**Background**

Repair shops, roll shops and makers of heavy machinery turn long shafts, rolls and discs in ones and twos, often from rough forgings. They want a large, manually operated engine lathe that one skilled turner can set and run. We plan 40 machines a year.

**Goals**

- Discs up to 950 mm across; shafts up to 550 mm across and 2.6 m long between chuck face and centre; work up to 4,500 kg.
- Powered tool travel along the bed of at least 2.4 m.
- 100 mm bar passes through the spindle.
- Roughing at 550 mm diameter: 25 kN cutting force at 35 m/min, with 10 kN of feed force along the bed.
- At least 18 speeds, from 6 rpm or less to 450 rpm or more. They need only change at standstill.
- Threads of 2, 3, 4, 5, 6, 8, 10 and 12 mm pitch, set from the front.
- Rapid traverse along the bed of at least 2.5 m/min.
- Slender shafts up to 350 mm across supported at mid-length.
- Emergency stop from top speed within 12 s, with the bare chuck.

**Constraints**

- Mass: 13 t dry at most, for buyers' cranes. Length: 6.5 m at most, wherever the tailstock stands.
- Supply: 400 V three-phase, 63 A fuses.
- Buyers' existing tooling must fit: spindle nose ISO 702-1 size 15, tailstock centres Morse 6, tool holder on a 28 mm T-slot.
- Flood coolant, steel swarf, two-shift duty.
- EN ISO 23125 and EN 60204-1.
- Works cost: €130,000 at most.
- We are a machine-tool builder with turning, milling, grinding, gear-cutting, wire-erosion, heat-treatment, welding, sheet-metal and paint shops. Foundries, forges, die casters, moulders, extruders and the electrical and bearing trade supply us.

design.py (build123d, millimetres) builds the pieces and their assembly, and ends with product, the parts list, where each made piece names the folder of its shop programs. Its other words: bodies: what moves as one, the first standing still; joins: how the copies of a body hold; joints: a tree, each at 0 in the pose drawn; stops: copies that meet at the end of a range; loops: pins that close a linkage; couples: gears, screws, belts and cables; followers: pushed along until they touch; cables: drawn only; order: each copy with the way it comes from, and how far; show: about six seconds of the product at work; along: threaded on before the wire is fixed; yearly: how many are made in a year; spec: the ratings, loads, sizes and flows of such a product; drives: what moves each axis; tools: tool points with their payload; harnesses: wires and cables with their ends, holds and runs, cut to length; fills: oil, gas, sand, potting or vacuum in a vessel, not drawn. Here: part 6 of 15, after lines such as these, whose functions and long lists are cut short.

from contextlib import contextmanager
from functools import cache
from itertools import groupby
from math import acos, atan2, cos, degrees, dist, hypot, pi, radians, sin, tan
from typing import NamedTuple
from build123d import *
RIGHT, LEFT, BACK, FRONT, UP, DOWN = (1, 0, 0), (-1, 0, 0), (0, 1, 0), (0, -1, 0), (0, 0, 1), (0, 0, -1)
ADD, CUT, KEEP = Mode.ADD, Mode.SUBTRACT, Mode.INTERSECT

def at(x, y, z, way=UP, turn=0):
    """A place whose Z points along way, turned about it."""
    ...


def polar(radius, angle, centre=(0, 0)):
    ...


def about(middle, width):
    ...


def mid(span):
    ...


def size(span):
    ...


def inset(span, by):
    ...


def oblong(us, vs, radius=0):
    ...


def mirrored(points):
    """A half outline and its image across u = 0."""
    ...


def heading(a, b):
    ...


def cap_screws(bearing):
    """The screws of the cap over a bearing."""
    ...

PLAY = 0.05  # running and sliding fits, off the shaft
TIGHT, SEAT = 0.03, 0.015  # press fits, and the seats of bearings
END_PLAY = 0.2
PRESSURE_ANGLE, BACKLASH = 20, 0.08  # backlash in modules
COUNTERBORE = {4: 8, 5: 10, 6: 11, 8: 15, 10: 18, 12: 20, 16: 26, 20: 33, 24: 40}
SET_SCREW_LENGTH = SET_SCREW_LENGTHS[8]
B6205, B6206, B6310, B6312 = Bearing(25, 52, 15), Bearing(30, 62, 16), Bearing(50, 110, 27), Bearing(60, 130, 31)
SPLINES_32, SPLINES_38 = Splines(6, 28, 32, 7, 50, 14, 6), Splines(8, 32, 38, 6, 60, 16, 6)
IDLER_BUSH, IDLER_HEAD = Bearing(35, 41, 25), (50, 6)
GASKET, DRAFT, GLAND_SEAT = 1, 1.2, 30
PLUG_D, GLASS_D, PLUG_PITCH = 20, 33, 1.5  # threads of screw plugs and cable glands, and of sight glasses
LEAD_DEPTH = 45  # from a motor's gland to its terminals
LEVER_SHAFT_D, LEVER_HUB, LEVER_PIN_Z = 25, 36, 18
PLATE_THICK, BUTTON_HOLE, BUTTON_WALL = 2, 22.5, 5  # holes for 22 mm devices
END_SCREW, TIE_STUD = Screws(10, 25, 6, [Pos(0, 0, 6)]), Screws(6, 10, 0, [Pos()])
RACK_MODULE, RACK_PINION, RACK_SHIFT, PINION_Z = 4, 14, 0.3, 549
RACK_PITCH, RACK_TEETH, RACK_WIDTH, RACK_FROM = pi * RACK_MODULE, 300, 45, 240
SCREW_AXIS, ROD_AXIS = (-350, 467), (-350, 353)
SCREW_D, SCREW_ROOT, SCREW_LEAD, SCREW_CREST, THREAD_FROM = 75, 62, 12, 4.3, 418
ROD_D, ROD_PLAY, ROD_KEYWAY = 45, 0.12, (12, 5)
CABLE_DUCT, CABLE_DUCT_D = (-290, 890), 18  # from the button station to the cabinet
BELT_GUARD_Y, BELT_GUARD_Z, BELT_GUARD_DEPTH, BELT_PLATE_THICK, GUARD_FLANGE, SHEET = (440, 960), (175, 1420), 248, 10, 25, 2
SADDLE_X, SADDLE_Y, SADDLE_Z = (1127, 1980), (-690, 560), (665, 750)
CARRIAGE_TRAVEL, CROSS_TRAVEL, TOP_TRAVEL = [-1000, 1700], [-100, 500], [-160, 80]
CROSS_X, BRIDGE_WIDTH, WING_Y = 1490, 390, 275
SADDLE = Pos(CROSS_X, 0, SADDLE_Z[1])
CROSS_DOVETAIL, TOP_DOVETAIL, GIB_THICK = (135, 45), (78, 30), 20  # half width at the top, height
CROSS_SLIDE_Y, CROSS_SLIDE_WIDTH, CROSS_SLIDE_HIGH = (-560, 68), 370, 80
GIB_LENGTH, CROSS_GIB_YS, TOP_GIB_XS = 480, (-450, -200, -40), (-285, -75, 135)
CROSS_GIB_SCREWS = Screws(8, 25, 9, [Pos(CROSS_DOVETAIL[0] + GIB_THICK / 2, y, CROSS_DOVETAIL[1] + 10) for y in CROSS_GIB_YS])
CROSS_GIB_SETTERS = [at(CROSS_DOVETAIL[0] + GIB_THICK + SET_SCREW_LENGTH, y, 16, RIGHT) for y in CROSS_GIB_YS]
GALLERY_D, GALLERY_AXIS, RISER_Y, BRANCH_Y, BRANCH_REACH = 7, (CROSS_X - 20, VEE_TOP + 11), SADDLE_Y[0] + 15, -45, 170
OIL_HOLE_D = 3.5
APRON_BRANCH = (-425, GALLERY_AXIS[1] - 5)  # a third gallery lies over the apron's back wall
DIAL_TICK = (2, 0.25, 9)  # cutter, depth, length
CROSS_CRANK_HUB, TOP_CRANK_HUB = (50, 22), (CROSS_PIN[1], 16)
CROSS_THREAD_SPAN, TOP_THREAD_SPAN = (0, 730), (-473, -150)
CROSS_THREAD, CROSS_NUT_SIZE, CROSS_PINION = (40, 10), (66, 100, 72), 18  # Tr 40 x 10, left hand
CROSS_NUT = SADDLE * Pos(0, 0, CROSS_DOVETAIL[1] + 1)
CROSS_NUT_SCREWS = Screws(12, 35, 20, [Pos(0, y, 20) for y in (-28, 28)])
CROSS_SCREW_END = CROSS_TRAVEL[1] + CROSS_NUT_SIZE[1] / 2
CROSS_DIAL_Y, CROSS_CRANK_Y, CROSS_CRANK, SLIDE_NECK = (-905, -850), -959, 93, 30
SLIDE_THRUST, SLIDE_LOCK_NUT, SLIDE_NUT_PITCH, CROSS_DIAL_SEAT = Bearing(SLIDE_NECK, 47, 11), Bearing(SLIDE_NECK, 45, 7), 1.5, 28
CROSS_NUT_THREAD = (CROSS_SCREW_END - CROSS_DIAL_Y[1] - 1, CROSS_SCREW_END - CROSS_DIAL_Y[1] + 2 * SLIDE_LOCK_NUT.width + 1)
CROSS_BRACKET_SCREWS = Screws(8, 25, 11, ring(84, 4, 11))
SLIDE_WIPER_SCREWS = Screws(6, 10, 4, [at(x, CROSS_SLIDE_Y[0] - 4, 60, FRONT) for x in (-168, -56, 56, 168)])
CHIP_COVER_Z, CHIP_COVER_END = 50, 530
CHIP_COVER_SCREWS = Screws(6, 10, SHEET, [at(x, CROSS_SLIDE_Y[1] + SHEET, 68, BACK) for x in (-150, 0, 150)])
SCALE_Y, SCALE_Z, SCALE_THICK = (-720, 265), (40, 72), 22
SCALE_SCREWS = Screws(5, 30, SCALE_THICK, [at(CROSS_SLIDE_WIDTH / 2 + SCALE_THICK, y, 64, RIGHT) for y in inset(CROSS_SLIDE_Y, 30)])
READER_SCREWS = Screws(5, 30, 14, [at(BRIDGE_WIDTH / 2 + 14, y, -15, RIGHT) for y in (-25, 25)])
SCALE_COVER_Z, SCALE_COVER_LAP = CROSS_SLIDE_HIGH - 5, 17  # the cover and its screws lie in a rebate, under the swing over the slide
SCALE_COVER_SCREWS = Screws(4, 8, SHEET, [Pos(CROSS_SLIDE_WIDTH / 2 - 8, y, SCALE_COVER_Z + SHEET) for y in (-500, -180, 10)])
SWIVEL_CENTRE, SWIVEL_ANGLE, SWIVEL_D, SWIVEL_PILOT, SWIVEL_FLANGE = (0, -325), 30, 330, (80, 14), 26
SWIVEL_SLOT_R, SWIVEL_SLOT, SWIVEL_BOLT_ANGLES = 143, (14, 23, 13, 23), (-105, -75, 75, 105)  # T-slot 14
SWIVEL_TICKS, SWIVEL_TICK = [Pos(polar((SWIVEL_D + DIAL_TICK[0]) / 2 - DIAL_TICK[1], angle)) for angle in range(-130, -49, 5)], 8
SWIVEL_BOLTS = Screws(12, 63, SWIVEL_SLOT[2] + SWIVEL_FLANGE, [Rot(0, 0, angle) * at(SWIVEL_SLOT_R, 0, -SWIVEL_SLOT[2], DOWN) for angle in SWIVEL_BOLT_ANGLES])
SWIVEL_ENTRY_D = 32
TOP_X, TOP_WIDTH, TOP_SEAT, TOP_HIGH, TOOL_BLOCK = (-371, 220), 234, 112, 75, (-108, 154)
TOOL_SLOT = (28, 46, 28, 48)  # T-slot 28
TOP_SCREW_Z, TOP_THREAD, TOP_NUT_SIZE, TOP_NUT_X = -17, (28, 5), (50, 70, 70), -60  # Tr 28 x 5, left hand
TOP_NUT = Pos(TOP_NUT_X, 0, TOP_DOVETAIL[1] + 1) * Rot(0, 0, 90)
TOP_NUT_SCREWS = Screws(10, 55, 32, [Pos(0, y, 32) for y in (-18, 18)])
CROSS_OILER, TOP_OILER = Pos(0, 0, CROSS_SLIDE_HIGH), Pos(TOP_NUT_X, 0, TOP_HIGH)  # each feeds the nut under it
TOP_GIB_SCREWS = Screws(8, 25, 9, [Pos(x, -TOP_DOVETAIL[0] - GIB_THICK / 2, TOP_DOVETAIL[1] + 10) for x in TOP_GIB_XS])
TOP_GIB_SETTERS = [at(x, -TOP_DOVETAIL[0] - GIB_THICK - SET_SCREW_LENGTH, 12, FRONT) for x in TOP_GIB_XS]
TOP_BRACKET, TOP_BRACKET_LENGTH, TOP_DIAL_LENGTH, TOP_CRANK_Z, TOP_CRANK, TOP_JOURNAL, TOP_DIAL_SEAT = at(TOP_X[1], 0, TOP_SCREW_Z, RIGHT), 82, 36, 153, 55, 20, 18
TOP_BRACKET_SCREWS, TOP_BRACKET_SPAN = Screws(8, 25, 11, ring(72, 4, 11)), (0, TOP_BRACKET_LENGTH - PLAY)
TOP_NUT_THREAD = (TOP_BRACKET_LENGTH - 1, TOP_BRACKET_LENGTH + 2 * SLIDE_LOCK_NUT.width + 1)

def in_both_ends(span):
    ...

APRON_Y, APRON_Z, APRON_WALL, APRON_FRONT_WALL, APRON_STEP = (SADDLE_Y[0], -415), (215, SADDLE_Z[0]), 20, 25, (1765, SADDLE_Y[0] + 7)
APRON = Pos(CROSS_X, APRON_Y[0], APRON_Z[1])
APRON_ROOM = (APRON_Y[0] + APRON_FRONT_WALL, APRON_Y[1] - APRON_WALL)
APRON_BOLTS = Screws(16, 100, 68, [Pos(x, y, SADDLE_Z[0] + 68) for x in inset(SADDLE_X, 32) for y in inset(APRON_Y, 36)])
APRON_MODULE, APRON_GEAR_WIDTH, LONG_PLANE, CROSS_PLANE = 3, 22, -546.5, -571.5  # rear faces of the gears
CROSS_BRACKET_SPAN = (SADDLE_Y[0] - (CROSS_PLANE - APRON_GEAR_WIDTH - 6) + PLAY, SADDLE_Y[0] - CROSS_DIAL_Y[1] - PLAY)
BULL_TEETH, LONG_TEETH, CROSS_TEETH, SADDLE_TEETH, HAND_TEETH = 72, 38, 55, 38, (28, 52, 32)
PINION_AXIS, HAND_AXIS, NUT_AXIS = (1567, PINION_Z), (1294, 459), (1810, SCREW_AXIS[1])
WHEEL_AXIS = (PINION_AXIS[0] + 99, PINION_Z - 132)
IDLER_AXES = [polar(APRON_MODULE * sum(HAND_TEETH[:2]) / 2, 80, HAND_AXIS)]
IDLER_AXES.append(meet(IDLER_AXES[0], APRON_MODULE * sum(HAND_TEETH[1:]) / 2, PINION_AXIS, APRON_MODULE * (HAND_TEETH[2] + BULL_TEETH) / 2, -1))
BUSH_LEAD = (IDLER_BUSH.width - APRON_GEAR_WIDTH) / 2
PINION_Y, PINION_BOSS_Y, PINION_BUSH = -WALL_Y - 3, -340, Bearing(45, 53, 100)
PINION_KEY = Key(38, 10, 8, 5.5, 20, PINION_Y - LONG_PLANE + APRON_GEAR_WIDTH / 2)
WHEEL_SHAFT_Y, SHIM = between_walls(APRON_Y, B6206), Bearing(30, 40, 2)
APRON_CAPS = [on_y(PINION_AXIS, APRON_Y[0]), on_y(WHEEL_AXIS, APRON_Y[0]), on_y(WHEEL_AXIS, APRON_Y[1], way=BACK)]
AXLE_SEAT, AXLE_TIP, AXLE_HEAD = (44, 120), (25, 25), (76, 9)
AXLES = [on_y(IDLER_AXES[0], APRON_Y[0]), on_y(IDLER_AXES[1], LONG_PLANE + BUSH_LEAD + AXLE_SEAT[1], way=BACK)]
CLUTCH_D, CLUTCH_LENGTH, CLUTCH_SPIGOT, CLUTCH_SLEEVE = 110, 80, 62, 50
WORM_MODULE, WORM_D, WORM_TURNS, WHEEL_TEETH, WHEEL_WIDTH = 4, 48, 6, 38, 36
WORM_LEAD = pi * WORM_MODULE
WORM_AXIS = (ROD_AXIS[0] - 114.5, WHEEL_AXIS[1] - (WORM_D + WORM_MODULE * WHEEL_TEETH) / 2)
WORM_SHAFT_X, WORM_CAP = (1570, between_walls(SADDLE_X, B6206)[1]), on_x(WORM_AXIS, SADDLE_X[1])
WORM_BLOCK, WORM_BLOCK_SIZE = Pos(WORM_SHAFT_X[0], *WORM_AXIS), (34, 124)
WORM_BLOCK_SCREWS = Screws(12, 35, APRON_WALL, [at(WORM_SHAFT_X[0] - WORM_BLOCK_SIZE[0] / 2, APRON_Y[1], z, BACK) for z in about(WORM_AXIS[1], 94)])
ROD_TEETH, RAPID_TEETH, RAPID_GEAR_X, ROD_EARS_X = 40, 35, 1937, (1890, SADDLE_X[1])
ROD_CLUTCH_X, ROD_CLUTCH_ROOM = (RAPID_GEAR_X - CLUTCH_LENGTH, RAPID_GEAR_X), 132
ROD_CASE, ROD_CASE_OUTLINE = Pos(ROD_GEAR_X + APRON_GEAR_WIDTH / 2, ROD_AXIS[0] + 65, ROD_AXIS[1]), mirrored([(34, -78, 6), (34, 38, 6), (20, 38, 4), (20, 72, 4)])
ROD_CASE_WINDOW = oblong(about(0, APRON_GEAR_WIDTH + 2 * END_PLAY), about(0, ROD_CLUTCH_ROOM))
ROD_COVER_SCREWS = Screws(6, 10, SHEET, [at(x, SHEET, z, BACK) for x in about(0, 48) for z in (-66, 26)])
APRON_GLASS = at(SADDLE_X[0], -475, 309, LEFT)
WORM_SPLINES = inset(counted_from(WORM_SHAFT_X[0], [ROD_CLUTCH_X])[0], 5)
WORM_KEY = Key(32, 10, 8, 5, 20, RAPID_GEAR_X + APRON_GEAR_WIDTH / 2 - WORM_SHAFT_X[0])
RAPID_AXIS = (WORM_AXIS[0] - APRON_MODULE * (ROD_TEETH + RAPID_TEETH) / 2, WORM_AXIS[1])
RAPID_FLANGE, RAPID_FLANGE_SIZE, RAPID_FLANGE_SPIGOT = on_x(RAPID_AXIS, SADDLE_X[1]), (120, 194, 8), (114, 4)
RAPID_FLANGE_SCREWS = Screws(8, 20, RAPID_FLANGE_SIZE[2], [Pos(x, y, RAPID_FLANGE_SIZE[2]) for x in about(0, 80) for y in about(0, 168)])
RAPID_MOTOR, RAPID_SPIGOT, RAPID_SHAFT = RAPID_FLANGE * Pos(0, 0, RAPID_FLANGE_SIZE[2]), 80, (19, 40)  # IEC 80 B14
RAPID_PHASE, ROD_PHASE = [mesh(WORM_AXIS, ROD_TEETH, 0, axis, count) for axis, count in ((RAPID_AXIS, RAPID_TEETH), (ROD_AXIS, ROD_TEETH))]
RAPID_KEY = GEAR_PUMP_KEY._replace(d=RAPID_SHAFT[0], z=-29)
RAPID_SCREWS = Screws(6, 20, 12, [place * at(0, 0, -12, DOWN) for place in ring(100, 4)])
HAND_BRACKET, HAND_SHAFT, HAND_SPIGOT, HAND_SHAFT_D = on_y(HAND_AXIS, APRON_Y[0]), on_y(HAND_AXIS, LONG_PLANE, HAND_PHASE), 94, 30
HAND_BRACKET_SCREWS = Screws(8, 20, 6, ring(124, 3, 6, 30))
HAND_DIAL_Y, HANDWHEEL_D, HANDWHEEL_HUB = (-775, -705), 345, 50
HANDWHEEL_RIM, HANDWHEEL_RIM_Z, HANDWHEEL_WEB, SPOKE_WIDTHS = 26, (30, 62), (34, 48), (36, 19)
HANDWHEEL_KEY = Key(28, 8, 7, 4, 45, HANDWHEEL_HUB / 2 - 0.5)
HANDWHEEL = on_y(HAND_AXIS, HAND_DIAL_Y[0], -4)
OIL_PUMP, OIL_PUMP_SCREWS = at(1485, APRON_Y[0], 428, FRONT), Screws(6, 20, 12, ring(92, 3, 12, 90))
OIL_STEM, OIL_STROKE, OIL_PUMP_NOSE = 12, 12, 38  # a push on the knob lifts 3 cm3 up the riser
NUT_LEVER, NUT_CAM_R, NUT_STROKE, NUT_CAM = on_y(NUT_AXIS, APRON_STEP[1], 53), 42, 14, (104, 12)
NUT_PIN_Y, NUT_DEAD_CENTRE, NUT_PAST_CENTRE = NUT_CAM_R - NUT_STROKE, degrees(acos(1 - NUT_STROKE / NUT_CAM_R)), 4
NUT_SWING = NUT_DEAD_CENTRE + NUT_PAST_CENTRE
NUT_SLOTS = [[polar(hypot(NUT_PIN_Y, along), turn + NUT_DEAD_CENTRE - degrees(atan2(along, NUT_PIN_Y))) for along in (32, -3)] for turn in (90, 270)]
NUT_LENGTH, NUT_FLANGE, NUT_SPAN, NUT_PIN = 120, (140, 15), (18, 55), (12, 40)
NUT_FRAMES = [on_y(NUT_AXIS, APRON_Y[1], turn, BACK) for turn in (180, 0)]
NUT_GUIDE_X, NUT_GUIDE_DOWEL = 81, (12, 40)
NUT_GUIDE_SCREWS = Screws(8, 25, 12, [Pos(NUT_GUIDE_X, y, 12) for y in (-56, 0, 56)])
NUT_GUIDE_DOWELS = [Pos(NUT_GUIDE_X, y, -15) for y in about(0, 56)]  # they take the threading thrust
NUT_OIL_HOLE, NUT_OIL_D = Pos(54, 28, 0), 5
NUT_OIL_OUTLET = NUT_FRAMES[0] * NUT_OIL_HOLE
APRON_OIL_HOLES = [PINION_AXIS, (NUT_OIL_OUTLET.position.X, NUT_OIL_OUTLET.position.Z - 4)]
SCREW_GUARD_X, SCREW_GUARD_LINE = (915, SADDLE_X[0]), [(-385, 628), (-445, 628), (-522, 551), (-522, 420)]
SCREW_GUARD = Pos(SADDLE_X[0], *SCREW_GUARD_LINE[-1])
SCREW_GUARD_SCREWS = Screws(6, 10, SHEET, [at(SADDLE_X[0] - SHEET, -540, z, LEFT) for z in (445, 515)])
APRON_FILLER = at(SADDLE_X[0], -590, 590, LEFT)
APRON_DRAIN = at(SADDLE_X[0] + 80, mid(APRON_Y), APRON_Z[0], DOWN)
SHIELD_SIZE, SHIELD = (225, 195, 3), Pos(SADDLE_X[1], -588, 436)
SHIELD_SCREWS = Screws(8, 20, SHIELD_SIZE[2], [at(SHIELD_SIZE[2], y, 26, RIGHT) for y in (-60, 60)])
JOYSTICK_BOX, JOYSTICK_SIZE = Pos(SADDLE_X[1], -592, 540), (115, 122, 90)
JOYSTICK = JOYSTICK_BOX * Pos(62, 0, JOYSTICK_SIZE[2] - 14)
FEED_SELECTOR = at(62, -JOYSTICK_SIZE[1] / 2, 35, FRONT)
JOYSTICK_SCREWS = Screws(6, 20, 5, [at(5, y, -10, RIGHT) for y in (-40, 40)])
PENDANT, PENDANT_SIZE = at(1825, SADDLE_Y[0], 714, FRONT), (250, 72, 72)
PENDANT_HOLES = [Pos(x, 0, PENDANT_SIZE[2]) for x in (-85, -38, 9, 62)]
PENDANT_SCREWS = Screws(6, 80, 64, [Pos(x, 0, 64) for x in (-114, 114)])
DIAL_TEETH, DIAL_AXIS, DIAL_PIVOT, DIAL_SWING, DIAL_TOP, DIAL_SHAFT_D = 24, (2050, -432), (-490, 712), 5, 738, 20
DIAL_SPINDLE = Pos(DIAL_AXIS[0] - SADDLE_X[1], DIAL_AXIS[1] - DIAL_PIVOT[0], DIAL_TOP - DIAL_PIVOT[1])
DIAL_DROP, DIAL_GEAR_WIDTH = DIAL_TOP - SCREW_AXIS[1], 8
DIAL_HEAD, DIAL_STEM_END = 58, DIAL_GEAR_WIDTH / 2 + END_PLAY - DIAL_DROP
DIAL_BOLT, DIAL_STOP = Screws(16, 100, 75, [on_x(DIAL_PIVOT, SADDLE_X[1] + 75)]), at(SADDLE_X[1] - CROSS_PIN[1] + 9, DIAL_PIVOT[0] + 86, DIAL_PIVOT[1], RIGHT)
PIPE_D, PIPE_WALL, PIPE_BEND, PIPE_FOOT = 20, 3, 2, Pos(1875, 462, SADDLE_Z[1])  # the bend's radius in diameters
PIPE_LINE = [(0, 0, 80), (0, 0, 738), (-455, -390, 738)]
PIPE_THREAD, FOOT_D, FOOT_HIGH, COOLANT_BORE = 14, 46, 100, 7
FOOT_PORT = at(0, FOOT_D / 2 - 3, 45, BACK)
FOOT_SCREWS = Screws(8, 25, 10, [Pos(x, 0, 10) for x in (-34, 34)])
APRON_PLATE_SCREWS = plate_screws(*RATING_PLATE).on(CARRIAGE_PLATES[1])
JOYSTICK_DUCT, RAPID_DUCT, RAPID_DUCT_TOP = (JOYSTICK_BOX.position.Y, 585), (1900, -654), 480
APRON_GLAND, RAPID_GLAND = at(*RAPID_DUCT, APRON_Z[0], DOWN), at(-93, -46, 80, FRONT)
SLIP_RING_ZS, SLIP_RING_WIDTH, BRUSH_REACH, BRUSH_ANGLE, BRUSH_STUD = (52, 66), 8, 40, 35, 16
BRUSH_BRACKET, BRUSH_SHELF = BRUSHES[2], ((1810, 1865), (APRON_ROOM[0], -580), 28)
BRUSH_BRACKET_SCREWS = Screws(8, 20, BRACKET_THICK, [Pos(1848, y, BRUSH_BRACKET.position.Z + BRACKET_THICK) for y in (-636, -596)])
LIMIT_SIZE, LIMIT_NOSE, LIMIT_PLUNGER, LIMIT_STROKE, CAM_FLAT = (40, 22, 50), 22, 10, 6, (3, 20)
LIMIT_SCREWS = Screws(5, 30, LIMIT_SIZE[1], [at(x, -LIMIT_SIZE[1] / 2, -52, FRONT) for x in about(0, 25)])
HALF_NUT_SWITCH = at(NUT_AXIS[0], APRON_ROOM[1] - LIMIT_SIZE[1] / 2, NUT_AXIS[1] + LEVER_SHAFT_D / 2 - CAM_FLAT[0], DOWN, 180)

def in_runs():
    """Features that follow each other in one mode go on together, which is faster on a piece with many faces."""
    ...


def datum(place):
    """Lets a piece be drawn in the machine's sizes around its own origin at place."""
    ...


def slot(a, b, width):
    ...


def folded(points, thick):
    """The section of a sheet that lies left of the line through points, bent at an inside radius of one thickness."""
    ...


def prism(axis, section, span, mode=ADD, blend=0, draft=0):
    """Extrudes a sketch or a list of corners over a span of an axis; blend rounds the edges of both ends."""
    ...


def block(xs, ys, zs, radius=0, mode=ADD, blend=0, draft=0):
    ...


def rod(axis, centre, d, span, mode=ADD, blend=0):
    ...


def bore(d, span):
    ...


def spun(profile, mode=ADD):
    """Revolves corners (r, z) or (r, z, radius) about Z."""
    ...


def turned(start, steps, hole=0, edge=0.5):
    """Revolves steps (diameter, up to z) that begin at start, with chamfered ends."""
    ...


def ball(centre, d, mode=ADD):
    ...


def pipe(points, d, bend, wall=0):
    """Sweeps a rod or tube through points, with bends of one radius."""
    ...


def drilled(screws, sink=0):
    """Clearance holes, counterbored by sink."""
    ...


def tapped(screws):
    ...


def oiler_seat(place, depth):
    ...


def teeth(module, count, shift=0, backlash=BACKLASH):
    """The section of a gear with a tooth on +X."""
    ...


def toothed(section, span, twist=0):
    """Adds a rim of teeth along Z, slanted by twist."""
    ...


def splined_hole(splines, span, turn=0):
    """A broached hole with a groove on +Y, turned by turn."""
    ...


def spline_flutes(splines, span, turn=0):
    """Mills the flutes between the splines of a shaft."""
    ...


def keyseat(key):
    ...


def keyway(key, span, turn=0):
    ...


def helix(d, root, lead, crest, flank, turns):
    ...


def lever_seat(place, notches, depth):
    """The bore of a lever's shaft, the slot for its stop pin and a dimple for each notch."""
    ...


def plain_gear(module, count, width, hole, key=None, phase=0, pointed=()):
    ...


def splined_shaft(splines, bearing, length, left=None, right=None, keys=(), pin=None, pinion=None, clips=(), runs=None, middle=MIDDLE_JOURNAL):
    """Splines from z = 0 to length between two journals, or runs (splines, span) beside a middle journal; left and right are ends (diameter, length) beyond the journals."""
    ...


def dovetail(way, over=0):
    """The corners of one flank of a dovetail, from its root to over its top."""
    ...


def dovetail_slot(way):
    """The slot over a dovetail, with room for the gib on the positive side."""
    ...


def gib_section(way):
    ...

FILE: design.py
def make_cross_slide():
    throat, room, lip, depth = SWIVEL_SLOT
    with BuildPart() as part, in_runs():
        block(about(0, CROSS_SLIDE_WIDTH), CROSS_SLIDE_Y, (0, CROSS_SLIDE_HIGH), 3)
        prism("y", dovetail_slot(CROSS_DOVETAIL), CROSS_SLIDE_Y, CUT)
        block((CROSS_SLIDE_WIDTH / 2 - SCALE_COVER_LAP - 1, CROSS_SLIDE_WIDTH / 2), CROSS_SLIDE_Y, (SCALE_COVER_Z, CROSS_SLIDE_HIGH), mode=CUT)
        with Locations((*SWIVEL_CENTRE, CROSS_SLIDE_HIGH)):
            bore(SWIVEL_PILOT[0], (-SWIVEL_PILOT[1] - 1, 0))
            spun([(SWIVEL_SLOT_R + r, z) for r, z in mirrored([(throat / 2, 0), (throat / 2, -lip), (room / 2, -lip), (room / 2, -depth)])], CUT)
            rod("z", polar(SWIVEL_SLOT_R, SWIVEL_ANGLE), SWIVEL_ENTRY_D, (-depth, 0), CUT)  # the bolts' way in
        with Locations(*CROSS_GIB_SETTERS):
            bore(8, (-SET_SCREW_LENGTH, 30))
        drilled(CROSS_GIB_SCREWS, CROSS_SLIDE_HIGH)
        drilled(CROSS_NUT_SCREWS.on(SADDLE.inverse() * CROSS_NUT), 20)
        oiler_seat(CROSS_OILER, CROSS_SLIDE_HIGH)
        for screws in (SLIDE_WIPER_SCREWS, CHIP_COVER_SCREWS, SCALE_SCREWS, SCALE_COVER_SCREWS):
            tapped(screws)
    return part.part


def make_cross_gib():
    with BuildPart() as part:
        prism("y", gib_section(CROSS_DOVETAIL), about(mid(CROSS_SLIDE_Y), GIB_LENGTH))
        tapped(CROSS_GIB_SCREWS)
    return part.part


def slide_nut(sizes, thread, drop, screws):
    """A bronze nut that hangs under its slide."""
    width, length, height = sizes
    with BuildPart() as part:
        prism("y", oblong(about(0, width), (-height, 0), 3), about(0, length))
        rod("y", (0, -drop), thread[0], about(0, length), CUT)
        bore(OIL_HOLE_D, (-drop, 0))
        tapped(screws)
    return part.part


def make_cross_screw():
    """Along Z from its rear end; the feed pinion is cut on it."""
    pinion, crank = CROSS_SCREW_END - CROSS_PLANE, CROSS_SCREW_END - CROSS_CRANK_Y
    with BuildPart() as part, in_runs():
        turned(0, [(CROSS_THREAD[0], CROSS_THREAD_SPAN[1]), (36, pinion), (44, pinion + APRON_GEAR_WIDTH + 6), (SLIDE_NECK - PLAY, CROSS_NUT_THREAD[1]),
                   (CROSS_DIAL_SEAT - PLAY, CROSS_SCREW_END - CROSS_DIAL_Y[0]), (CROSS_CRANK_HUB[1] - PLAY, crank + 14)], edge=1)
        toothed(teeth(APRON_MODULE, CROSS_PINION), (pinion, pinion + APRON_GEAR_WIDTH))
        rod("x", (0, crank), 6, about(0, 40), CUT)
        tapped(END_SCREW.on(at(0, 0, 0, DOWN)))
    return part.part


def make_cross_screw_bracket():
    with BuildPart() as part:
        turned(CROSS_BRACKET_SPAN[0], [(62 - PLAY, 0), (104, 20), (66, CROSS_BRACKET_SPAN[1])], SLIDE_NECK, 1)
        with Locations(*in_both_ends(CROSS_BRACKET_SPAN)):
            bore(SLIDE_THRUST.outside, (0, SLIDE_THRUST.width))
        drilled(CROSS_BRACKET_SCREWS, 10)
    return part.part


def dial(steps, hole, ticks, nut=None):
    """A micrometer collar with ticks on its first step, a set screw on +Y in its last, and room for two lock nuts."""
    d, (last_d, length), (cutter, depth, reach) = steps[0][0], steps[-1], DIAL_TICK
    with BuildPart() as part:
        turned(0, steps, hole, 1)
        if nut:
            bore(nut.outside + 3, (0, 2 * nut.width + 2))
        with PolarLocations((d + cutter) / 2 - depth, ticks):
            bore(cutter, (0, reach))
        rod("y", (0, length - 9), 8, (0, last_d), CUT)
    return part.part


def ball_crank(reach, hub_d, hole):
    """A balanced crank along Y, with the handle's seat at the lower end."""
    with BuildPart() as part:
        with Locations(at(0, 0, 0, BACK)):
            spun([(0, -reach), (0.2 * hub_d, -reach), (0.26 * hub_d, reach), (0, reach)])
        for y, share in ((0, 1), (reach, 0.8), (-reach, 0.7)):
            ball((0, y, 0), share * hub_d)
        bore(hole, about(0, hub_d))
        rod("x", (0, 0), 6, about(0, hub_d), CUT)
        rod("z", (0, -reach), hub_d / 2, (0.28 * hub_d, hub_d), CUT)
        rod("z", (0, -reach), 10, (0.28 * hub_d - 17, hub_d), CUT)
    return part.part


def make_slide_wiper():
    flank = dovetail(CROSS_DOVETAIL, 0.1)
    with BuildPart() as part:
        prism("y", oblong(about(0, CROSS_SLIDE_WIDTH - 8), (0.5, 70), 3), (CROSS_SLIDE_Y[0] - SLIDE_WIPER_SCREWS.grip, CROSS_SLIDE_Y[0]))
        prism("y", mirrored([(u + 0.1, v) for u, v in flank]), inset(CROSS_SLIDE_Y, -10), CUT)
        drilled(SLIDE_WIPER_SCREWS)
    return part.part


def make_chip_cover():
    start = CROSS_SLIDE_Y[1]
    with BuildPart() as part:
        prism("x", folded([(start, SCALE_COVER_Z - 0.5), (start, CHIP_COVER_Z), (CHIP_COVER_END, CHIP_COVER_Z), (CHIP_COVER_END, CHIP_COVER_Z + 18)], SHEET), about(0, CROSS_SLIDE_WIDTH - 4))
        drilled(CHIP_COVER_SCREWS)
    return part.part


def make_linear_scale():
    with BuildPart() as part:
        block((CROSS_SLIDE_WIDTH / 2, CROSS_SLIDE_WIDTH / 2 + SCALE_THICK), SCALE_Y, SCALE_Z)
        drilled(SCALE_SCREWS)
    return part.part


@cache
def make_scale_reader():
    with BuildPart() as part:
        block((BRIDGE_WIDTH / 2, BRIDGE_WIDTH / 2 + READER_SCREWS.grip), about(0, 75), (-25, SCALE_Z[0] - 1), 2)
        drilled(READER_SCREWS)
    return part.part


def make_scale_cover():
    side = CROSS_SLIDE_WIDTH / 2
    with BuildPart() as part:
        prism("y", folded([(side - SCALE_COVER_LAP, SCALE_COVER_Z), (side + 45, SCALE_COVER_Z), (side + 45, 12)], SHEET), inset(SCALE_Y, -5))
        drilled(SCALE_COVER_SCREWS)
    return part.part


def make_swivel():
    pocket = (TOP_NUT_X + TOP_TRAVEL[0] - TOP_NUT_SIZE[1] / 2, TOP_NUT_X + TOP_TRAVEL[1] + TOP_NUT_SIZE[1] / 2)
    with BuildPart() as part, in_runs():
        turned(-SWIVEL_PILOT[1], [(SWIVEL_PILOT[0] - PLAY, 0), (SWIVEL_D, SWIVEL_FLANGE)], edge=1.5)
        with Locations(*SWIVEL_TICKS):
            bore(DIAL_TICK[0], (0, SWIVEL_TICK))
        prism("y", [(TOP_X[0], TOP_SEAT), (TOP_X[0], 40), (-170, 8), (TOP_X[1], 8), (TOP_X[1], TOP_SEAT)], about(0, TOP_WIDTH))
        with Locations((0, 0, TOP_SEAT)):
            prism("x", mirrored(dovetail(TOP_DOVETAIL)), TOP_X)
            block(pocket, about(0, TOP_NUT_SIZE[0] + 24), (-44, TOP_DOVETAIL[1]), 10, CUT)
            rod("x", (0, TOP_SCREW_Z), TOP_JOURNAL, TOP_X, CUT)
            rod("x", (0, TOP_SCREW_Z), SLIDE_THRUST.outside + 1, (0, TOP_X[1]), CUT)
            tapped(TOP_BRACKET_SCREWS.on(TOP_BRACKET))
        drilled(SWIVEL_BOLTS)
    return part.part


def make_top_slide():
    step, high = TOOL_BLOCK
    throat, room, lip, depth = TOOL_SLOT
    with BuildPart() as part, in_runs():
        prism("y", [(TOP_X[0], 0), (TOP_X[1], 0), (TOP_X[1], TOP_HIGH, 5), (step, TOP_HIGH, 10), (step, high), (TOP_X[0] + 14, high), (TOP_X[0], high - 34)], about(0, TOP_WIDTH))
        prism("x", mirrored([(TOP_WIDTH / 2, 0), (TOP_WIDTH / 2, high - 38), (TOP_WIDTH / 2 - 8, high - 30), (TOP_WIDTH / 2 - 8, high - 4), (TOP_WIDTH / 2 - 12, high)]), TOP_X, KEEP)
        prism("x", mirrored([(throat / 2, high), (throat / 2, high - lip), (room / 2, high - lip), (room / 2, high - depth)]), TOP_X, CUT)
        prism("x", [(-u, v) for u, v in dovetail_slot(TOP_DOVETAIL)], TOP_X, CUT)
        with Locations(*TOP_GIB_SETTERS):
            bore(8, (-SET_SCREW_LENGTH, 30))
        drilled(TOP_GIB_SCREWS, high)
        drilled(TOP_NUT_SCREWS.on(TOP_NUT), 20)
        oiler_seat(TOP_OILER, TOP_HIGH)
    return part.part


def make_top_gib():
    with BuildPart() as part:
        prism("x", [(-u, v) for u, v in gib_section(TOP_DOVETAIL)], about(mid(TOP_X), GIB_LENGTH))
        tapped(TOP_GIB_SCREWS)
    return part.part


def make_top_screw():
    """Along Z, with z = 0 at the face of its collar."""
    with BuildPart() as part:
        turned(-size(TOP_X), [(TOP_JOURNAL - PLAY, TOP_THREAD_SPAN[0]), (TOP_THREAD[0], TOP_THREAD_SPAN[1]), (22, -12), (SLIDE_THRUST.outside - 1, -PLAY), (SLIDE_NECK - PLAY, TOP_NUT_THREAD[1]),
                              (TOP_DIAL_SEAT - PLAY, TOP_BRACKET_LENGTH + TOP_DIAL_LENGTH), (TOP_CRANK_HUB[1] - PLAY, TOP_CRANK_Z + 12)], edge=1)
        rod("x", (0, TOP_CRANK_Z), 6, about(0, 40), CUT)
    return part.part


def make_top_screw_bracket():
    with BuildPart() as part:
        turned(0, [(90, 20), (56, TOP_BRACKET_SPAN[1])], SLIDE_NECK, 1)
        with Locations(*in_both_ends(TOP_BRACKET_SPAN)):
            bore(SLIDE_THRUST.outside, (0, SLIDE_THRUST.width))
        drilled(TOP_BRACKET_SCREWS, 10)
    return part.part

# ---------------------------------------------------------------- Apron


def make_apron():
    (front, back), (bottom, top) = APRON_Y, APRON_Z
    floor = bottom + APRON_WALL
    seat = LONG_PLANE + BUSH_LEAD
    ear = [(back, ROD_AXIS[1] - 40), (ROD_AXIS[0] + 40, ROD_AXIS[1] - 40, 38), (ROD_AXIS[0] + 40, ROD_AXIS[1] + 40, 38), (back, ROD_AXIS[1] + 40)]
    with BuildPart() as part, in_runs(), datum(APRON):
        prism("z", [(SADDLE_X[0], front, 8), (APRON_STEP[0], front), (APRON_STEP[0] + 4, APRON_STEP[1]), (SADDLE_X[1], APRON_STEP[1], 8), (SADDLE_X[1], back), (SADDLE_X[0], back)], APRON_Z)
        block(inset(SADDLE_X, APRON_WALL), APRON_ROOM, (floor, top), 8, CUT)
        # Bosses and the ears round the feed rod
        with Locations(*APRON_BOLTS.places):
            block(about(0, 44), about(0, 44), (-APRON_BOLTS.grip - 60, -APRON_BOLTS.grip), 8)
        rod("y", PINION_AXIS, 78, (back, PINION_BOSS_Y))
        rod("y", IDLER_AXES[0], 52, (seat + END_PLAY, APRON_ROOM[1]))
        rod("y", IDLER_AXES[1], 52, (APRON_ROOM[0], seat - IDLER_BUSH.width - END_PLAY))
        prism("x", ear, ROD_EARS_X)
        prism("x", oblong((APRON_ROOM[1], WORM_AXIS[0] + ROD_CLUTCH_ROOM / 2 + 12), about(WORM_AXIS[1], ROD_CLUTCH_ROOM + 20), 16), (ROD_CLUTCH_X[0] - 36, SADDLE_X[1]))
        with Locations(ROD_CASE):
            prism("y", ROD_CASE_OUTLINE, (back - ROD_CASE.position.Y, 0))
            prism("y", ROD_CASE_WINDOW, (back - ROD_CASE.position.Y, 0), CUT)
        rod("x", WORM_AXIS, ROD_CLUTCH_ROOM, (ROD_CLUTCH_X[0] - 22, SADDLE_X[1] - APRON_WALL), CUT)
        prism("y", oblong((WORM_SHAFT_X[0] - WORM_BLOCK_SIZE[0] - 70, WORM_SHAFT_X[0] + 10), about(WORM_AXIS[1], 60 + PLAY), 8), (APRON_ROOM[1], APRON_ROOM[1] + 11), CUT)
        # The brush bracket's shelf, a dry duct through the oil bath to the rapid motor, and the way to the joystick
        block(*BRUSH_SHELF[:2], (BRUSH_BRACKET.position.Z - BRUSH_SHELF[2], BRUSH_BRACKET.position.Z))
        prism("z", slot(RAPID_DUCT, (RAPID_DUCT[0], APRON_ROOM[0] + 3), 38), (floor, RAPID_DUCT_TOP))
        rod("z", RAPID_DUCT, CABLE_DUCT_D, (bottom, RAPID_DUCT_TOP), CUT)
        rod("x", JOYSTICK_DUCT, CABLE_DUCT_D, (SADDLE_X[1] - APRON_WALL, SADDLE_X[1]), CUT)
        # Bores
        for axis in (PINION_AXIS, WHEEL_AXIS):
            rod("y", axis, B6206.outside, (front, WHEEL_SHAFT_Y[0]), CUT)
            rod("y", axis, B6206.outside - 10, (front, APRON_ROOM[0]), CUT)
        rod("y", WHEEL_AXIS, B6206.outside, (APRON_ROOM[1], back), CUT)
        rod("y", PINION_AXIS, PINION_BUSH.outside, (APRON_ROOM[1], PINION_BOSS_Y), CUT)
        rod("x", WORM_AXIS, B6206.outside, (RAPID_GEAR_X, SADDLE_X[1]), CUT)
        rod("x", ROD_AXIS, ROD_D + 1, ROD_EARS_X, CUT)
        rod("x", RAPID_AXIS, RAPID_FLANGE_SPIGOT[0], (SADDLE_X[1] - APRON_WALL, SADDLE_X[1]), CUT)
        rod("y", HAND_AXIS, HAND_SPIGOT, (front, APRON_ROOM[0]), CUT)
        with Locations(*AXLES):
            bore(AXLE_HEAD[0] + 2, (0, 12))
            bore(AXLE_SEAT[0], (-30, 0))
            bore(AXLE_TIP[0], (-AXLE_SEAT[1] - IDLER_BUSH.width - AXLE_TIP[1] - 3, 0))
        lever_seat(NUT_LEVER, (0, NUT_SWING), size(APRON_Y))
        rod("y", NUT_AXIS, NUT_CAM[0], (back - NUT_CAM[1] - END_PLAY, back), CUT)
        with Locations(APRON_FILLER):
            bore(48, (-APRON_WALL, 0))
        with Locations(APRON_GLASS):
            bore(GLASS_D, (-APRON_WALL, 0))
        with Locations(OIL_PUMP):
            bore(40, (-APRON_FRONT_WALL, 0))
        block(about(GALLERY_AXIS[0], 40), (RISER_Y - 5, APRON_ROOM[0]), (floor, floor + 30), mode=CUT)
        rod("z", (GALLERY_AXIS[0], RISER_Y), GALLERY_D, (floor + 10, top), CUT)
        with Locations(APRON_DRAIN, APRON_GLAND):
            bore(PLUG_D, (-APRON_WALL, 0))
        with Locations(*[frame * place for frame in NUT_FRAMES for place in NUT_GUIDE_DOWELS]):
            bore(NUT_GUIDE_DOWEL[0], (-1, NUT_GUIDE_DOWEL[1] / 2))
        for x, z in APRON_OIL_HOLES:
            rod("z", (x, APRON_BRANCH[0]), GALLERY_D, (z, top), CUT)
        with Locations(NUT_OIL_OUTLET):
            bore(OIL_HOLE_D, (APRON_BRANCH[0] - back, 0))
        drilled(WORM_BLOCK_SCREWS)
        for screws in (APRON_BOLTS, cap_screws(B6206).on(*APRON_CAPS, WORM_CAP), HAND_BRACKET_SCREWS.on(HAND_BRACKET), OIL_PUMP_SCREWS.on(OIL_PUMP), NUT_GUIDE_SCREWS.on(*NUT_FRAMES),
                       SCREW_GUARD_SCREWS, SHIELD_SCREWS.on(SHIELD), JOYSTICK_SCREWS.on(JOYSTICK_BOX), BRUSH_BRACKET_SCREWS, RAPID_FLANGE_SCREWS.on(RAPID_FLANGE), ROD_COVER_SCREWS.on(ROD_CASE),
                       LIMIT_SCREWS._replace(length=LIMIT_SIZE[1] + APRON_WALL).on(HALF_NUT_SWITCH), APRON_PLATE_SCREWS):
            tapped(screws)
    return part.part


def make_rack_pinion():
    bull, journal = PINION_Y - LONG_PLANE, PINION_Y - WHEEL_SHAFT_Y[0]
    with BuildPart() as part:
        turned(0, [(PINION_BUSH.bore - PLAY, bull), (PINION_KEY.d + TIGHT, bull + APRON_GEAR_WIDTH + BUSH_LEAD), (IDLER_BUSH.bore - PLAY, journal), (B6206.bore + SEAT, journal + B6206.width)], edge=1)
        toothed(teeth(RACK_MODULE, RACK_PINION, RACK_SHIFT), (0, RACK_WIDTH))
        keyseat(PINION_KEY)
    return part.part


def make_pinion_bush():
    """Its oil hole leads into a groove along the top of the bore."""
    with BuildPart() as part:
        turned(0, [(PINION_BUSH.outside, PINION_BUSH.width)], PINION_BUSH.bore)
        rod("y", (0, PINION_BOSS_Y - APRON_BRANCH[0]), 6, (0, PINION_BUSH.outside), CUT)
        block(about(0, 4), (0, PINION_BUSH.bore / 2 + 1), inset((0, PINION_BUSH.width), 10), mode=CUT)
    return part.part


def worm(middle):
    """A single-start worm about Z with a crest on +Y at middle."""
    crest = WORM_MODULE * (pi / 2 - 2 * tan(radians(PRESSURE_ANGLE)) - BACKLASH)
    with Locations((0, 0, middle - WORM_LEAD * (WORM_TURNS / 2 + 0.25))):
        add(helix(WORM_D + 2 * WORM_MODULE, WORM_D - 2.5 * WORM_MODULE, WORM_LEAD, crest, PRESSURE_ANGLE, WORM_TURNS), clean=False)


def worm_rim(count, middle):
    """Teeth at the worm's lead angle."""
    toothed(teeth(WORM_MODULE, count), about(middle, WHEEL_WIDTH), degrees(2 * WHEEL_WIDTH / (WORM_D * count)))


def make_worm_shaft():
    length, (start, end) = size(WORM_SHAFT_X), WORM_SPLINES
    with BuildPart() as part:
        turned(-B6206.width, [(B6206.bore + SEAT, 0), (36, start - 15), (44, start - 5), (28, start), (SPLINES_38.major - PLAY, end), (28, end + 5), (WORM_KEY.d + TIGHT, length),
                              (B6206.bore + SEAT, length + B6206.width)], edge=1)
        spline_flutes(SPLINES_38, WORM_SPLINES)
        keyseat(WORM_KEY)
        worm(WHEEL_AXIS[0] - WORM_SHAFT_X[0])
    return part.part


def make_worm_bearing_block():
    (length, height), foot = WORM_BLOCK_SIZE, APRON_ROOM[1] - WORM_AXIS[0]
    with BuildPart() as part:
        prism("x", [(foot, -height / 2), (foot, height / 2), (-46, height / 2, 30), (-46, -height / 2, 30)], (-length, 0))
        prism("x", oblong((foot, foot + 10), about(0, 60)), (-length, 0))
        rod("x", (0, 0), B6206.outside, (-B6206.width, 0), CUT)
        rod("x", (0, 0), B6206.outside - 10, (-length, 0), CUT)
        with datum(WORM_BLOCK):
            tapped(WORM_BLOCK_SCREWS)
    return part.part


def make_worm_wheel():
    span = (WORM_AXIS[0] - WHEEL_SHAFT_Y[1] + SHIM.width, WORM_AXIS[0] - CROSS_PLANE - BUSH_LEAD - CLUTCH_LENGTH)
    with BuildPart() as part:
        turned(span[0], [(SPLINES_38.hub_d, span[1])])
        worm_rim(WHEEL_TEETH, 0)
        splined_hole(SPLINES_38, span)
    return part.part


def make_wheel_shaft():
    return splined_shaft(SPLINES_38, B6206._replace(width=B6206.width + SHIM.width), size(WHEEL_SHAFT_Y) - 2 * SHIM.width)


@cache
def make_clutch_rotor():
    with BuildPart() as part:
        turned(0, [(CLUTCH_SLEEVE + 6, 3), (CLUTCH_SLEEVE, 45), (CLUTCH_D, CLUTCH_LENGTH - 6), (60, CLUTCH_LENGTH)])
        for z in (edge for middle in SLIP_RING_ZS for edge in about(middle, SLIP_RING_WIDTH + 2)):
            spun(oblong((CLUTCH_D / 2 - 2, CLUTCH_D), about(z, 2)), CUT)
        splined_hole(SPLINES_38, (0, CLUTCH_LENGTH))
    return part.part


@cache
def make_clutch_drum():
    with BuildPart() as part:
        turned(BUSH_LEAD, [(CLUTCH_SPIGOT, BUSH_LEAD + APRON_GEAR_WIDTH), (90, 28), (CLUTCH_D, 45 - PLAY)], CLUTCH_SLEEVE + 2 * PLAY)
        bore(CLUTCH_SLEEVE + 7, (0, 3 + PLAY))
    return part.part


def make_rod_gear():
    """Slides along the feed rod on a key of its own metal."""
    with BuildPart() as part:
        add(plain_gear(APRON_MODULE, ROD_TEETH, APRON_GEAR_WIDTH, ROD_D))
        with Locations(Rot(0, 0, -ROD_PHASE)):
            block((ROD_D / 2 - ROD_KEYWAY[1] + 0.3, ROD_D), about(0, ROD_KEYWAY[0] - PLAY), (0, APRON_GEAR_WIDTH))
    return part.part


def make_idler_axle():
    journal = -AXLE_SEAT[1] - IDLER_BUSH.width
    with BuildPart() as part:
        turned(journal - AXLE_TIP[1], [(AXLE_TIP[0] - PLAY, journal), (IDLER_BUSH.bore - PLAY, END_PLAY - AXLE_SEAT[1]), (AXLE_SEAT[0] - 1, -25), (AXLE_SEAT[0] + TIGHT, 0), AXLE_HEAD], edge=1.5)
    return part.part


def make_handwheel_shaft():
    hub = LONG_PLANE - HAND_DIAL_Y[0]
    with BuildPart() as part, in_runs():
        turned(0, [(50, APRON_GEAR_WIDTH + 4), (HAND_SHAFT_D - PLAY, hub), (HANDWHEEL_KEY.d - PLAY, hub + HANDWHEEL_HUB - 1)], edge=1)
        toothed(teeth(APRON_MODULE, HAND_TEETH[0]), (0, APRON_GEAR_WIDTH))
        with Locations(HAND_SHAFT.inverse() * HANDWHEEL):
            keyseat(HANDWHEEL_KEY)
            tapped(END_SCREW.on(Pos(0, 0, HANDWHEEL_HUB)))
    return part.part


def make_handwheel_bracket():
    with BuildPart() as part:
        turned(APRON_Y[0] - LONG_PLANE + APRON_GEAR_WIDTH + 4 + PLAY, [(60, -APRON_FRONT_WALL), (HAND_SPIGOT - PLAY, 0), (150, APRON_Y[0] - HAND_DIAL_Y[1] - END_PLAY)], HAND_SHAFT_D, 1)
        drilled(HAND_BRACKET_SCREWS, 10)
    return part.part


def handwheel_rim():
    (low, high), outer = HANDWHEEL_RIM_Z, HANDWHEEL_D / 2
    inner = outer - HANDWHEEL_RIM
    return [(inner, low + 4), (inner + 4, low), (outer, low, 8), (outer, high, 8), (inner + 4, high), (inner, high - 4)]


def handwheel(spokes):
    """Flat spokes that flare into the hub, in a rim with a turned tread."""
    reach, (root, tip) = (HANDWHEEL_D - HANDWHEEL_RIM) / 2, SPOKE_WIDTHS
    crotch = polar(root / 2 / sin(pi / spokes), 180 / spokes)
    spoke = [(reach, -tip / 2, 0), (reach, tip / 2, 0), (*crotch, 30 if spokes > 3 else 110)]
    with BuildPart() as part:
        prism("z", [(*polar(hypot(x, y), heading((0, 0), (x, y)) + 360 * k / spokes), radius) for k in range(spokes) for x, y, radius in spoke], HANDWHEEL_WEB, blend=5)
        turned(0, [(66, HANDWHEEL_HUB)], edge=2)
        spun(handwheel_rim())
        bore(HANDWHEEL_KEY.d, (0, HANDWHEEL_HUB))
        keyway(HANDWHEEL_KEY, (0, HANDWHEEL_HUB))
    return part.part


def make_half_nut():
    """With z = 0 on the apron's back, and the lead screw's axis along X on y = 0."""
    axis = SCREW_AXIS[0] - APRON_Y[1]
    turns = NUT_FLANGE[0] // SCREW_LEAD + 1
    with BuildPart() as part:
        block(about(0, NUT_LENGTH), NUT_SPAN, (0, axis + 45))
        block(about(0, NUT_FLANGE[0]), NUT_SPAN, (0, NUT_FLANGE[1]))
        rod("z", (0, NUT_PIN_Y), NUT_PIN[0], (0, NUT_PIN[1] - NUT_CAM[1] + 2), CUT)
        with Locations(NUT_OIL_HOLE):
            bore(NUT_OIL_D, (0, axis - 10))
        with Locations(at(-SCREW_LEAD * turns / 2, 0, axis, RIGHT, 90)):
            add(helix(SCREW_D + 1, SCREW_ROOT + 1, SCREW_LEAD, SCREW_CREST + 0.3, 15, turns), clean=False, mode=CUT)
    return part.part


def make_half_nut_guide():
    edge, lip = NUT_FLANGE[0] / 2 + PLAY, NUT_FLANGE[1] + PLAY
    with BuildPart() as part:
        prism("y", [(edge, 0), (92, 0), (92, 25), (NUT_LENGTH / 2 + 1, 25), (NUT_LENGTH / 2 + 1, lip), (edge, lip)], about(0, 2 * (NUT_SPAN[1] + NUT_STROKE)))
        drilled(NUT_GUIDE_SCREWS, 14)
        with Locations(*NUT_GUIDE_DOWELS):
            bore(NUT_GUIDE_DOWEL[0], (0, NUT_GUIDE_DOWEL[1]))
    return part.part


def make_half_nut_cam():
    """With z = 0 on the apron's back, and its shaft to the front."""
    face = APRON_STEP[1] - APRON_Y[1]
    with BuildPart() as part:
        turned(face - LEVER_HUB + 7, [(LEVER_SHAFT_D - PLAY, -NUT_CAM[1]), (NUT_CAM[0] - 2 * PLAY, -END_PLAY)])
        for ends in NUT_SLOTS:
            prism("z", slot(*ends, NUT_PIN[0] + PLAY), (-NUT_CAM[1], 0), CUT)
        with Locations(NUT_FRAMES[0].inverse() * NUT_LEVER):
            rod("y", (0, LEVER_PIN_Z), 6, about(0, 40), CUT)
        with Locations(NUT_FRAMES[0].inverse() * HALF_NUT_SWITCH):
            block(about(0, LEVER_SHAFT_D), about(0, CAM_FLAT[1]), (-CAM_FLAT[0], 0), mode=CUT)  # the switch drops into this flat while the nuts are open
    return part.part


def make_rapid_motor():
    with BuildPart() as part, in_runs():
        spun([(0, -3), (RAPID_SPIGOT / 2 - PLAY, -3), (RAPID_SPIGOT / 2 - PLAY, 0), (60, 0), (60, 18), (68, 26), (68, 160), (82, 160), (82, 215, 12), (66, 236, 6), (0, 236)])
        with Locations(*[Rot(0, 0, angle) for angle in range(-135, 136, 15)]):
            block((66, 79), about(0, 3), (34, 160))
        block((-118, -60), about(0, 92), (32, 128), 8, blend=3)
        for r in (16, 28, 40, 52):
            spun(oblong((r, r + 6), (233, 236)), CUT)
        bore(RAPID_SHAFT[0] + 2 * PLAY, (-3, 30))
        with Locations(RAPID_GLAND):
            bore(PLUG_D, (-LEAD_DEPTH, 0))
        tapped(RAPID_SCREWS)
    return part.part


def make_rapid_motor_flange():
    width, height, thick = RAPID_FLANGE_SIZE
    d, length = RAPID_FLANGE_SPIGOT
    with BuildPart() as part:
        block(about(0, width), about(0, height), (0, thick), 16)
        rod("z", (0, 0), d - PLAY, (-length, 0))
        bore(RAPID_SPIGOT, (-length, thick))
        drilled(RAPID_SCREWS.on(Pos(0, 0, thick)))
        drilled(RAPID_FLANGE_SCREWS)
    return part.part


def make_rod_gear_cover():
    """Laid on with liquid sealant."""
    with BuildPart() as part:
        prism("y", ROD_CASE_OUTLINE, (0, SHEET))
        drilled(ROD_COVER_SCREWS)
    return part.part


def make_rapid_motor_shaft():
    with BuildPart() as part:
        turned(-RAPID_SHAFT[1], [(RAPID_SHAFT[0], 30)])
        keyseat(RAPID_KEY)
    return part.part


def make_way_oil_pump():
    """Stands in the riser, with its inlet below and its outlet above; its piston, spring and two ball valves are inside."""
    x, _, z = (OIL_PUMP.inverse() * Pos(GALLERY_AXIS[0], RISER_Y, OIL_PUMP.position.Z)).position
    with BuildPart() as part:
        turned(-60, [(40 - PLAY, 0), (108, 12), (76, OIL_PUMP_NOSE), (OIL_STEM, OIL_PUMP_NOSE + OIL_STROKE), (46, 66)], edge=3)
        rod("y", (x, z), GALLERY_D - 1, about(0, 40), CUT)
        drilled(OIL_PUMP_SCREWS)
    return part.part


def make_screw_guard():
    (y, high), (_, low) = SCREW_GUARD_LINE[-2:]
    with BuildPart() as part, datum(SCREW_GUARD):
        prism("x", folded(SCREW_GUARD_LINE, SHEET), (SCREW_GUARD_X[0], SCREW_GUARD_X[1] - 3 * SHEET))
        prism("z", folded([(SCREW_GUARD_X[1] - 20, y), (SCREW_GUARD_X[1] - SHEET, y), (SCREW_GUARD_X[1] - SHEET, y - 30)], SHEET), (low, high - 12))
        drilled(SCREW_GUARD_SCREWS)
    return part.part


def make_motor_shield():
    length, width, thick = SHIELD_SIZE
    with BuildPart() as part:
        prism("y", folded([(0, 42), (0, 0), (length, 0)], thick), about(0, width - 10))
        drilled(SHIELD_SCREWS)
    return part.part


def make_joystick_box():
    length, width, height = JOYSTICK_SIZE
    with BuildPart() as part:
        block((0, length), about(0, width), (0, height), 8, blend=3)
        block((0, 5), about(0, width - 20), (-20, 5))
        with Locations(JOYSTICK_BOX.inverse() * JOYSTICK):
            ball((0, 0, 0), 24 + 2 * PLAY, CUT)
            spun([(0, 0), (5.2, 0), (5.2 + 15 * tan(radians(15)), 15), (0, 15)], CUT)
        with Locations(FEED_SELECTOR):
            rod("z", (0, 0), 30, (0, 6))
            block(about(0, 8), about(0, 28), (6, 22), 3)
        drilled(JOYSTICK_SCREWS)
    return part.part


def make_joystick():
    with BuildPart() as part:
        spun([(0, 0), (5, 0), (5, 45), (9, 45), (13, 100, 8), (0, 100)])
        ball((0, 0, 0), 24)
    return part.part


def make_carriage_button_box():
    width, height, depth = PENDANT_SIZE
    with BuildPart() as part:
        prism("y", [(-width / 2, 0), (width / 2, 0), (width / 2, depth, 8), (-width / 2, depth, 8)], about(0, height))
        block(about(0, width - 42), about(0, height - 2 * BUTTON_WALL), (0, depth - BUTTON_WALL), 11, CUT)
        with Locations(*PENDANT_HOLES):
            bore(BUTTON_HOLE, (-BUTTON_WALL, 0))
        drilled(PENDANT_SCREWS, 10)
    return part.part


def make_threading_dial_bracket():
    stop = DIAL_STOP.position.Y - DIAL_PIVOT[0]
    with BuildPart() as part, in_runs():
        block((0, 122), (-26, 104), (DIAL_TOP - DIAL_PIVOT[1] - DIAL_HEAD, DIAL_TOP - DIAL_PIVOT[1]), 12)
        with Locations(DIAL_SPINDLE):
            spun([(0, DIAL_STEM_END), (19, DIAL_STEM_END), (24, -DIAL_HEAD), (0, -DIAL_HEAD)])
            bore(DIAL_SHAFT_D, (-DIAL_DROP, 0))
            block((35, 48), about(0, 1), (-0.5, 0), mode=CUT)
        rod("x", (0, 0), DIAL_BOLT.d + 0.2, (0, DIAL_BOLT.grip), CUT)
        rod("x", (0, 0), COUNTERBORE[DIAL_BOLT.d], (DIAL_BOLT.grip, 122), CUT)
        prism("x", slot((stop, 0), polar(stop, DIAL_SWING), 6 + 2 * PLAY), (0, 12), CUT)
    return part.part


def make_threading_dial_gear():
    with BuildPart() as part:
        toothed(teeth(SCREW_LEAD / pi, DIAL_TEETH, backlash=0.2), about(0, DIAL_GEAR_WIDTH))
        bore(14, about(0, DIAL_GEAR_WIDTH))
    return part.part


def make_threading_dial():
    with BuildPart() as part:
        turned(-DIAL_DROP - DIAL_GEAR_WIDTH / 2, [(14 + TIGHT, DIAL_GEAR_WIDTH / 2 - DIAL_DROP), (DIAL_SHAFT_D - PLAY, 0), (66, 8)])
        with PolarLocations(26, 8):
            block(about(0, 16), about(0, 1), (7.5, 8), mode=CUT)
    return part.part


# ---------------------------------------------------------------- Fittings on the saddle


def foot_plate():
    block(about(0, 92), about(0, 50), (0, FOOT_SCREWS.grip), 8)
    drilled(FOOT_SCREWS)


def make_pipe_foot():
    with BuildPart() as part:
        foot_plate()
        rod("z", (0, 0), FOOT_D, (FOOT_SCREWS.grip, FOOT_HIGH))
        bore(PIPE_D, (PIPE_LINE[0][2] - 5, FOOT_HIGH))
        bore(PIPE_D - 2 * PIPE_WALL, (FOOT_PORT.position.Z - 12, FOOT_HIGH))
        with Locations(FOOT_PORT):
            block(about(0, FOOT_D), about(0, GLAND_SEAT), (0, 5), mode=CUT)
            bore(PLUG_D, (-FOOT_PORT.position.Y, 0))
    return part.part


def bent_pipe(line, d):
    with BuildPart() as part:
        pipe(line, d, PIPE_BEND * d, PIPE_WALL)
    return part.part
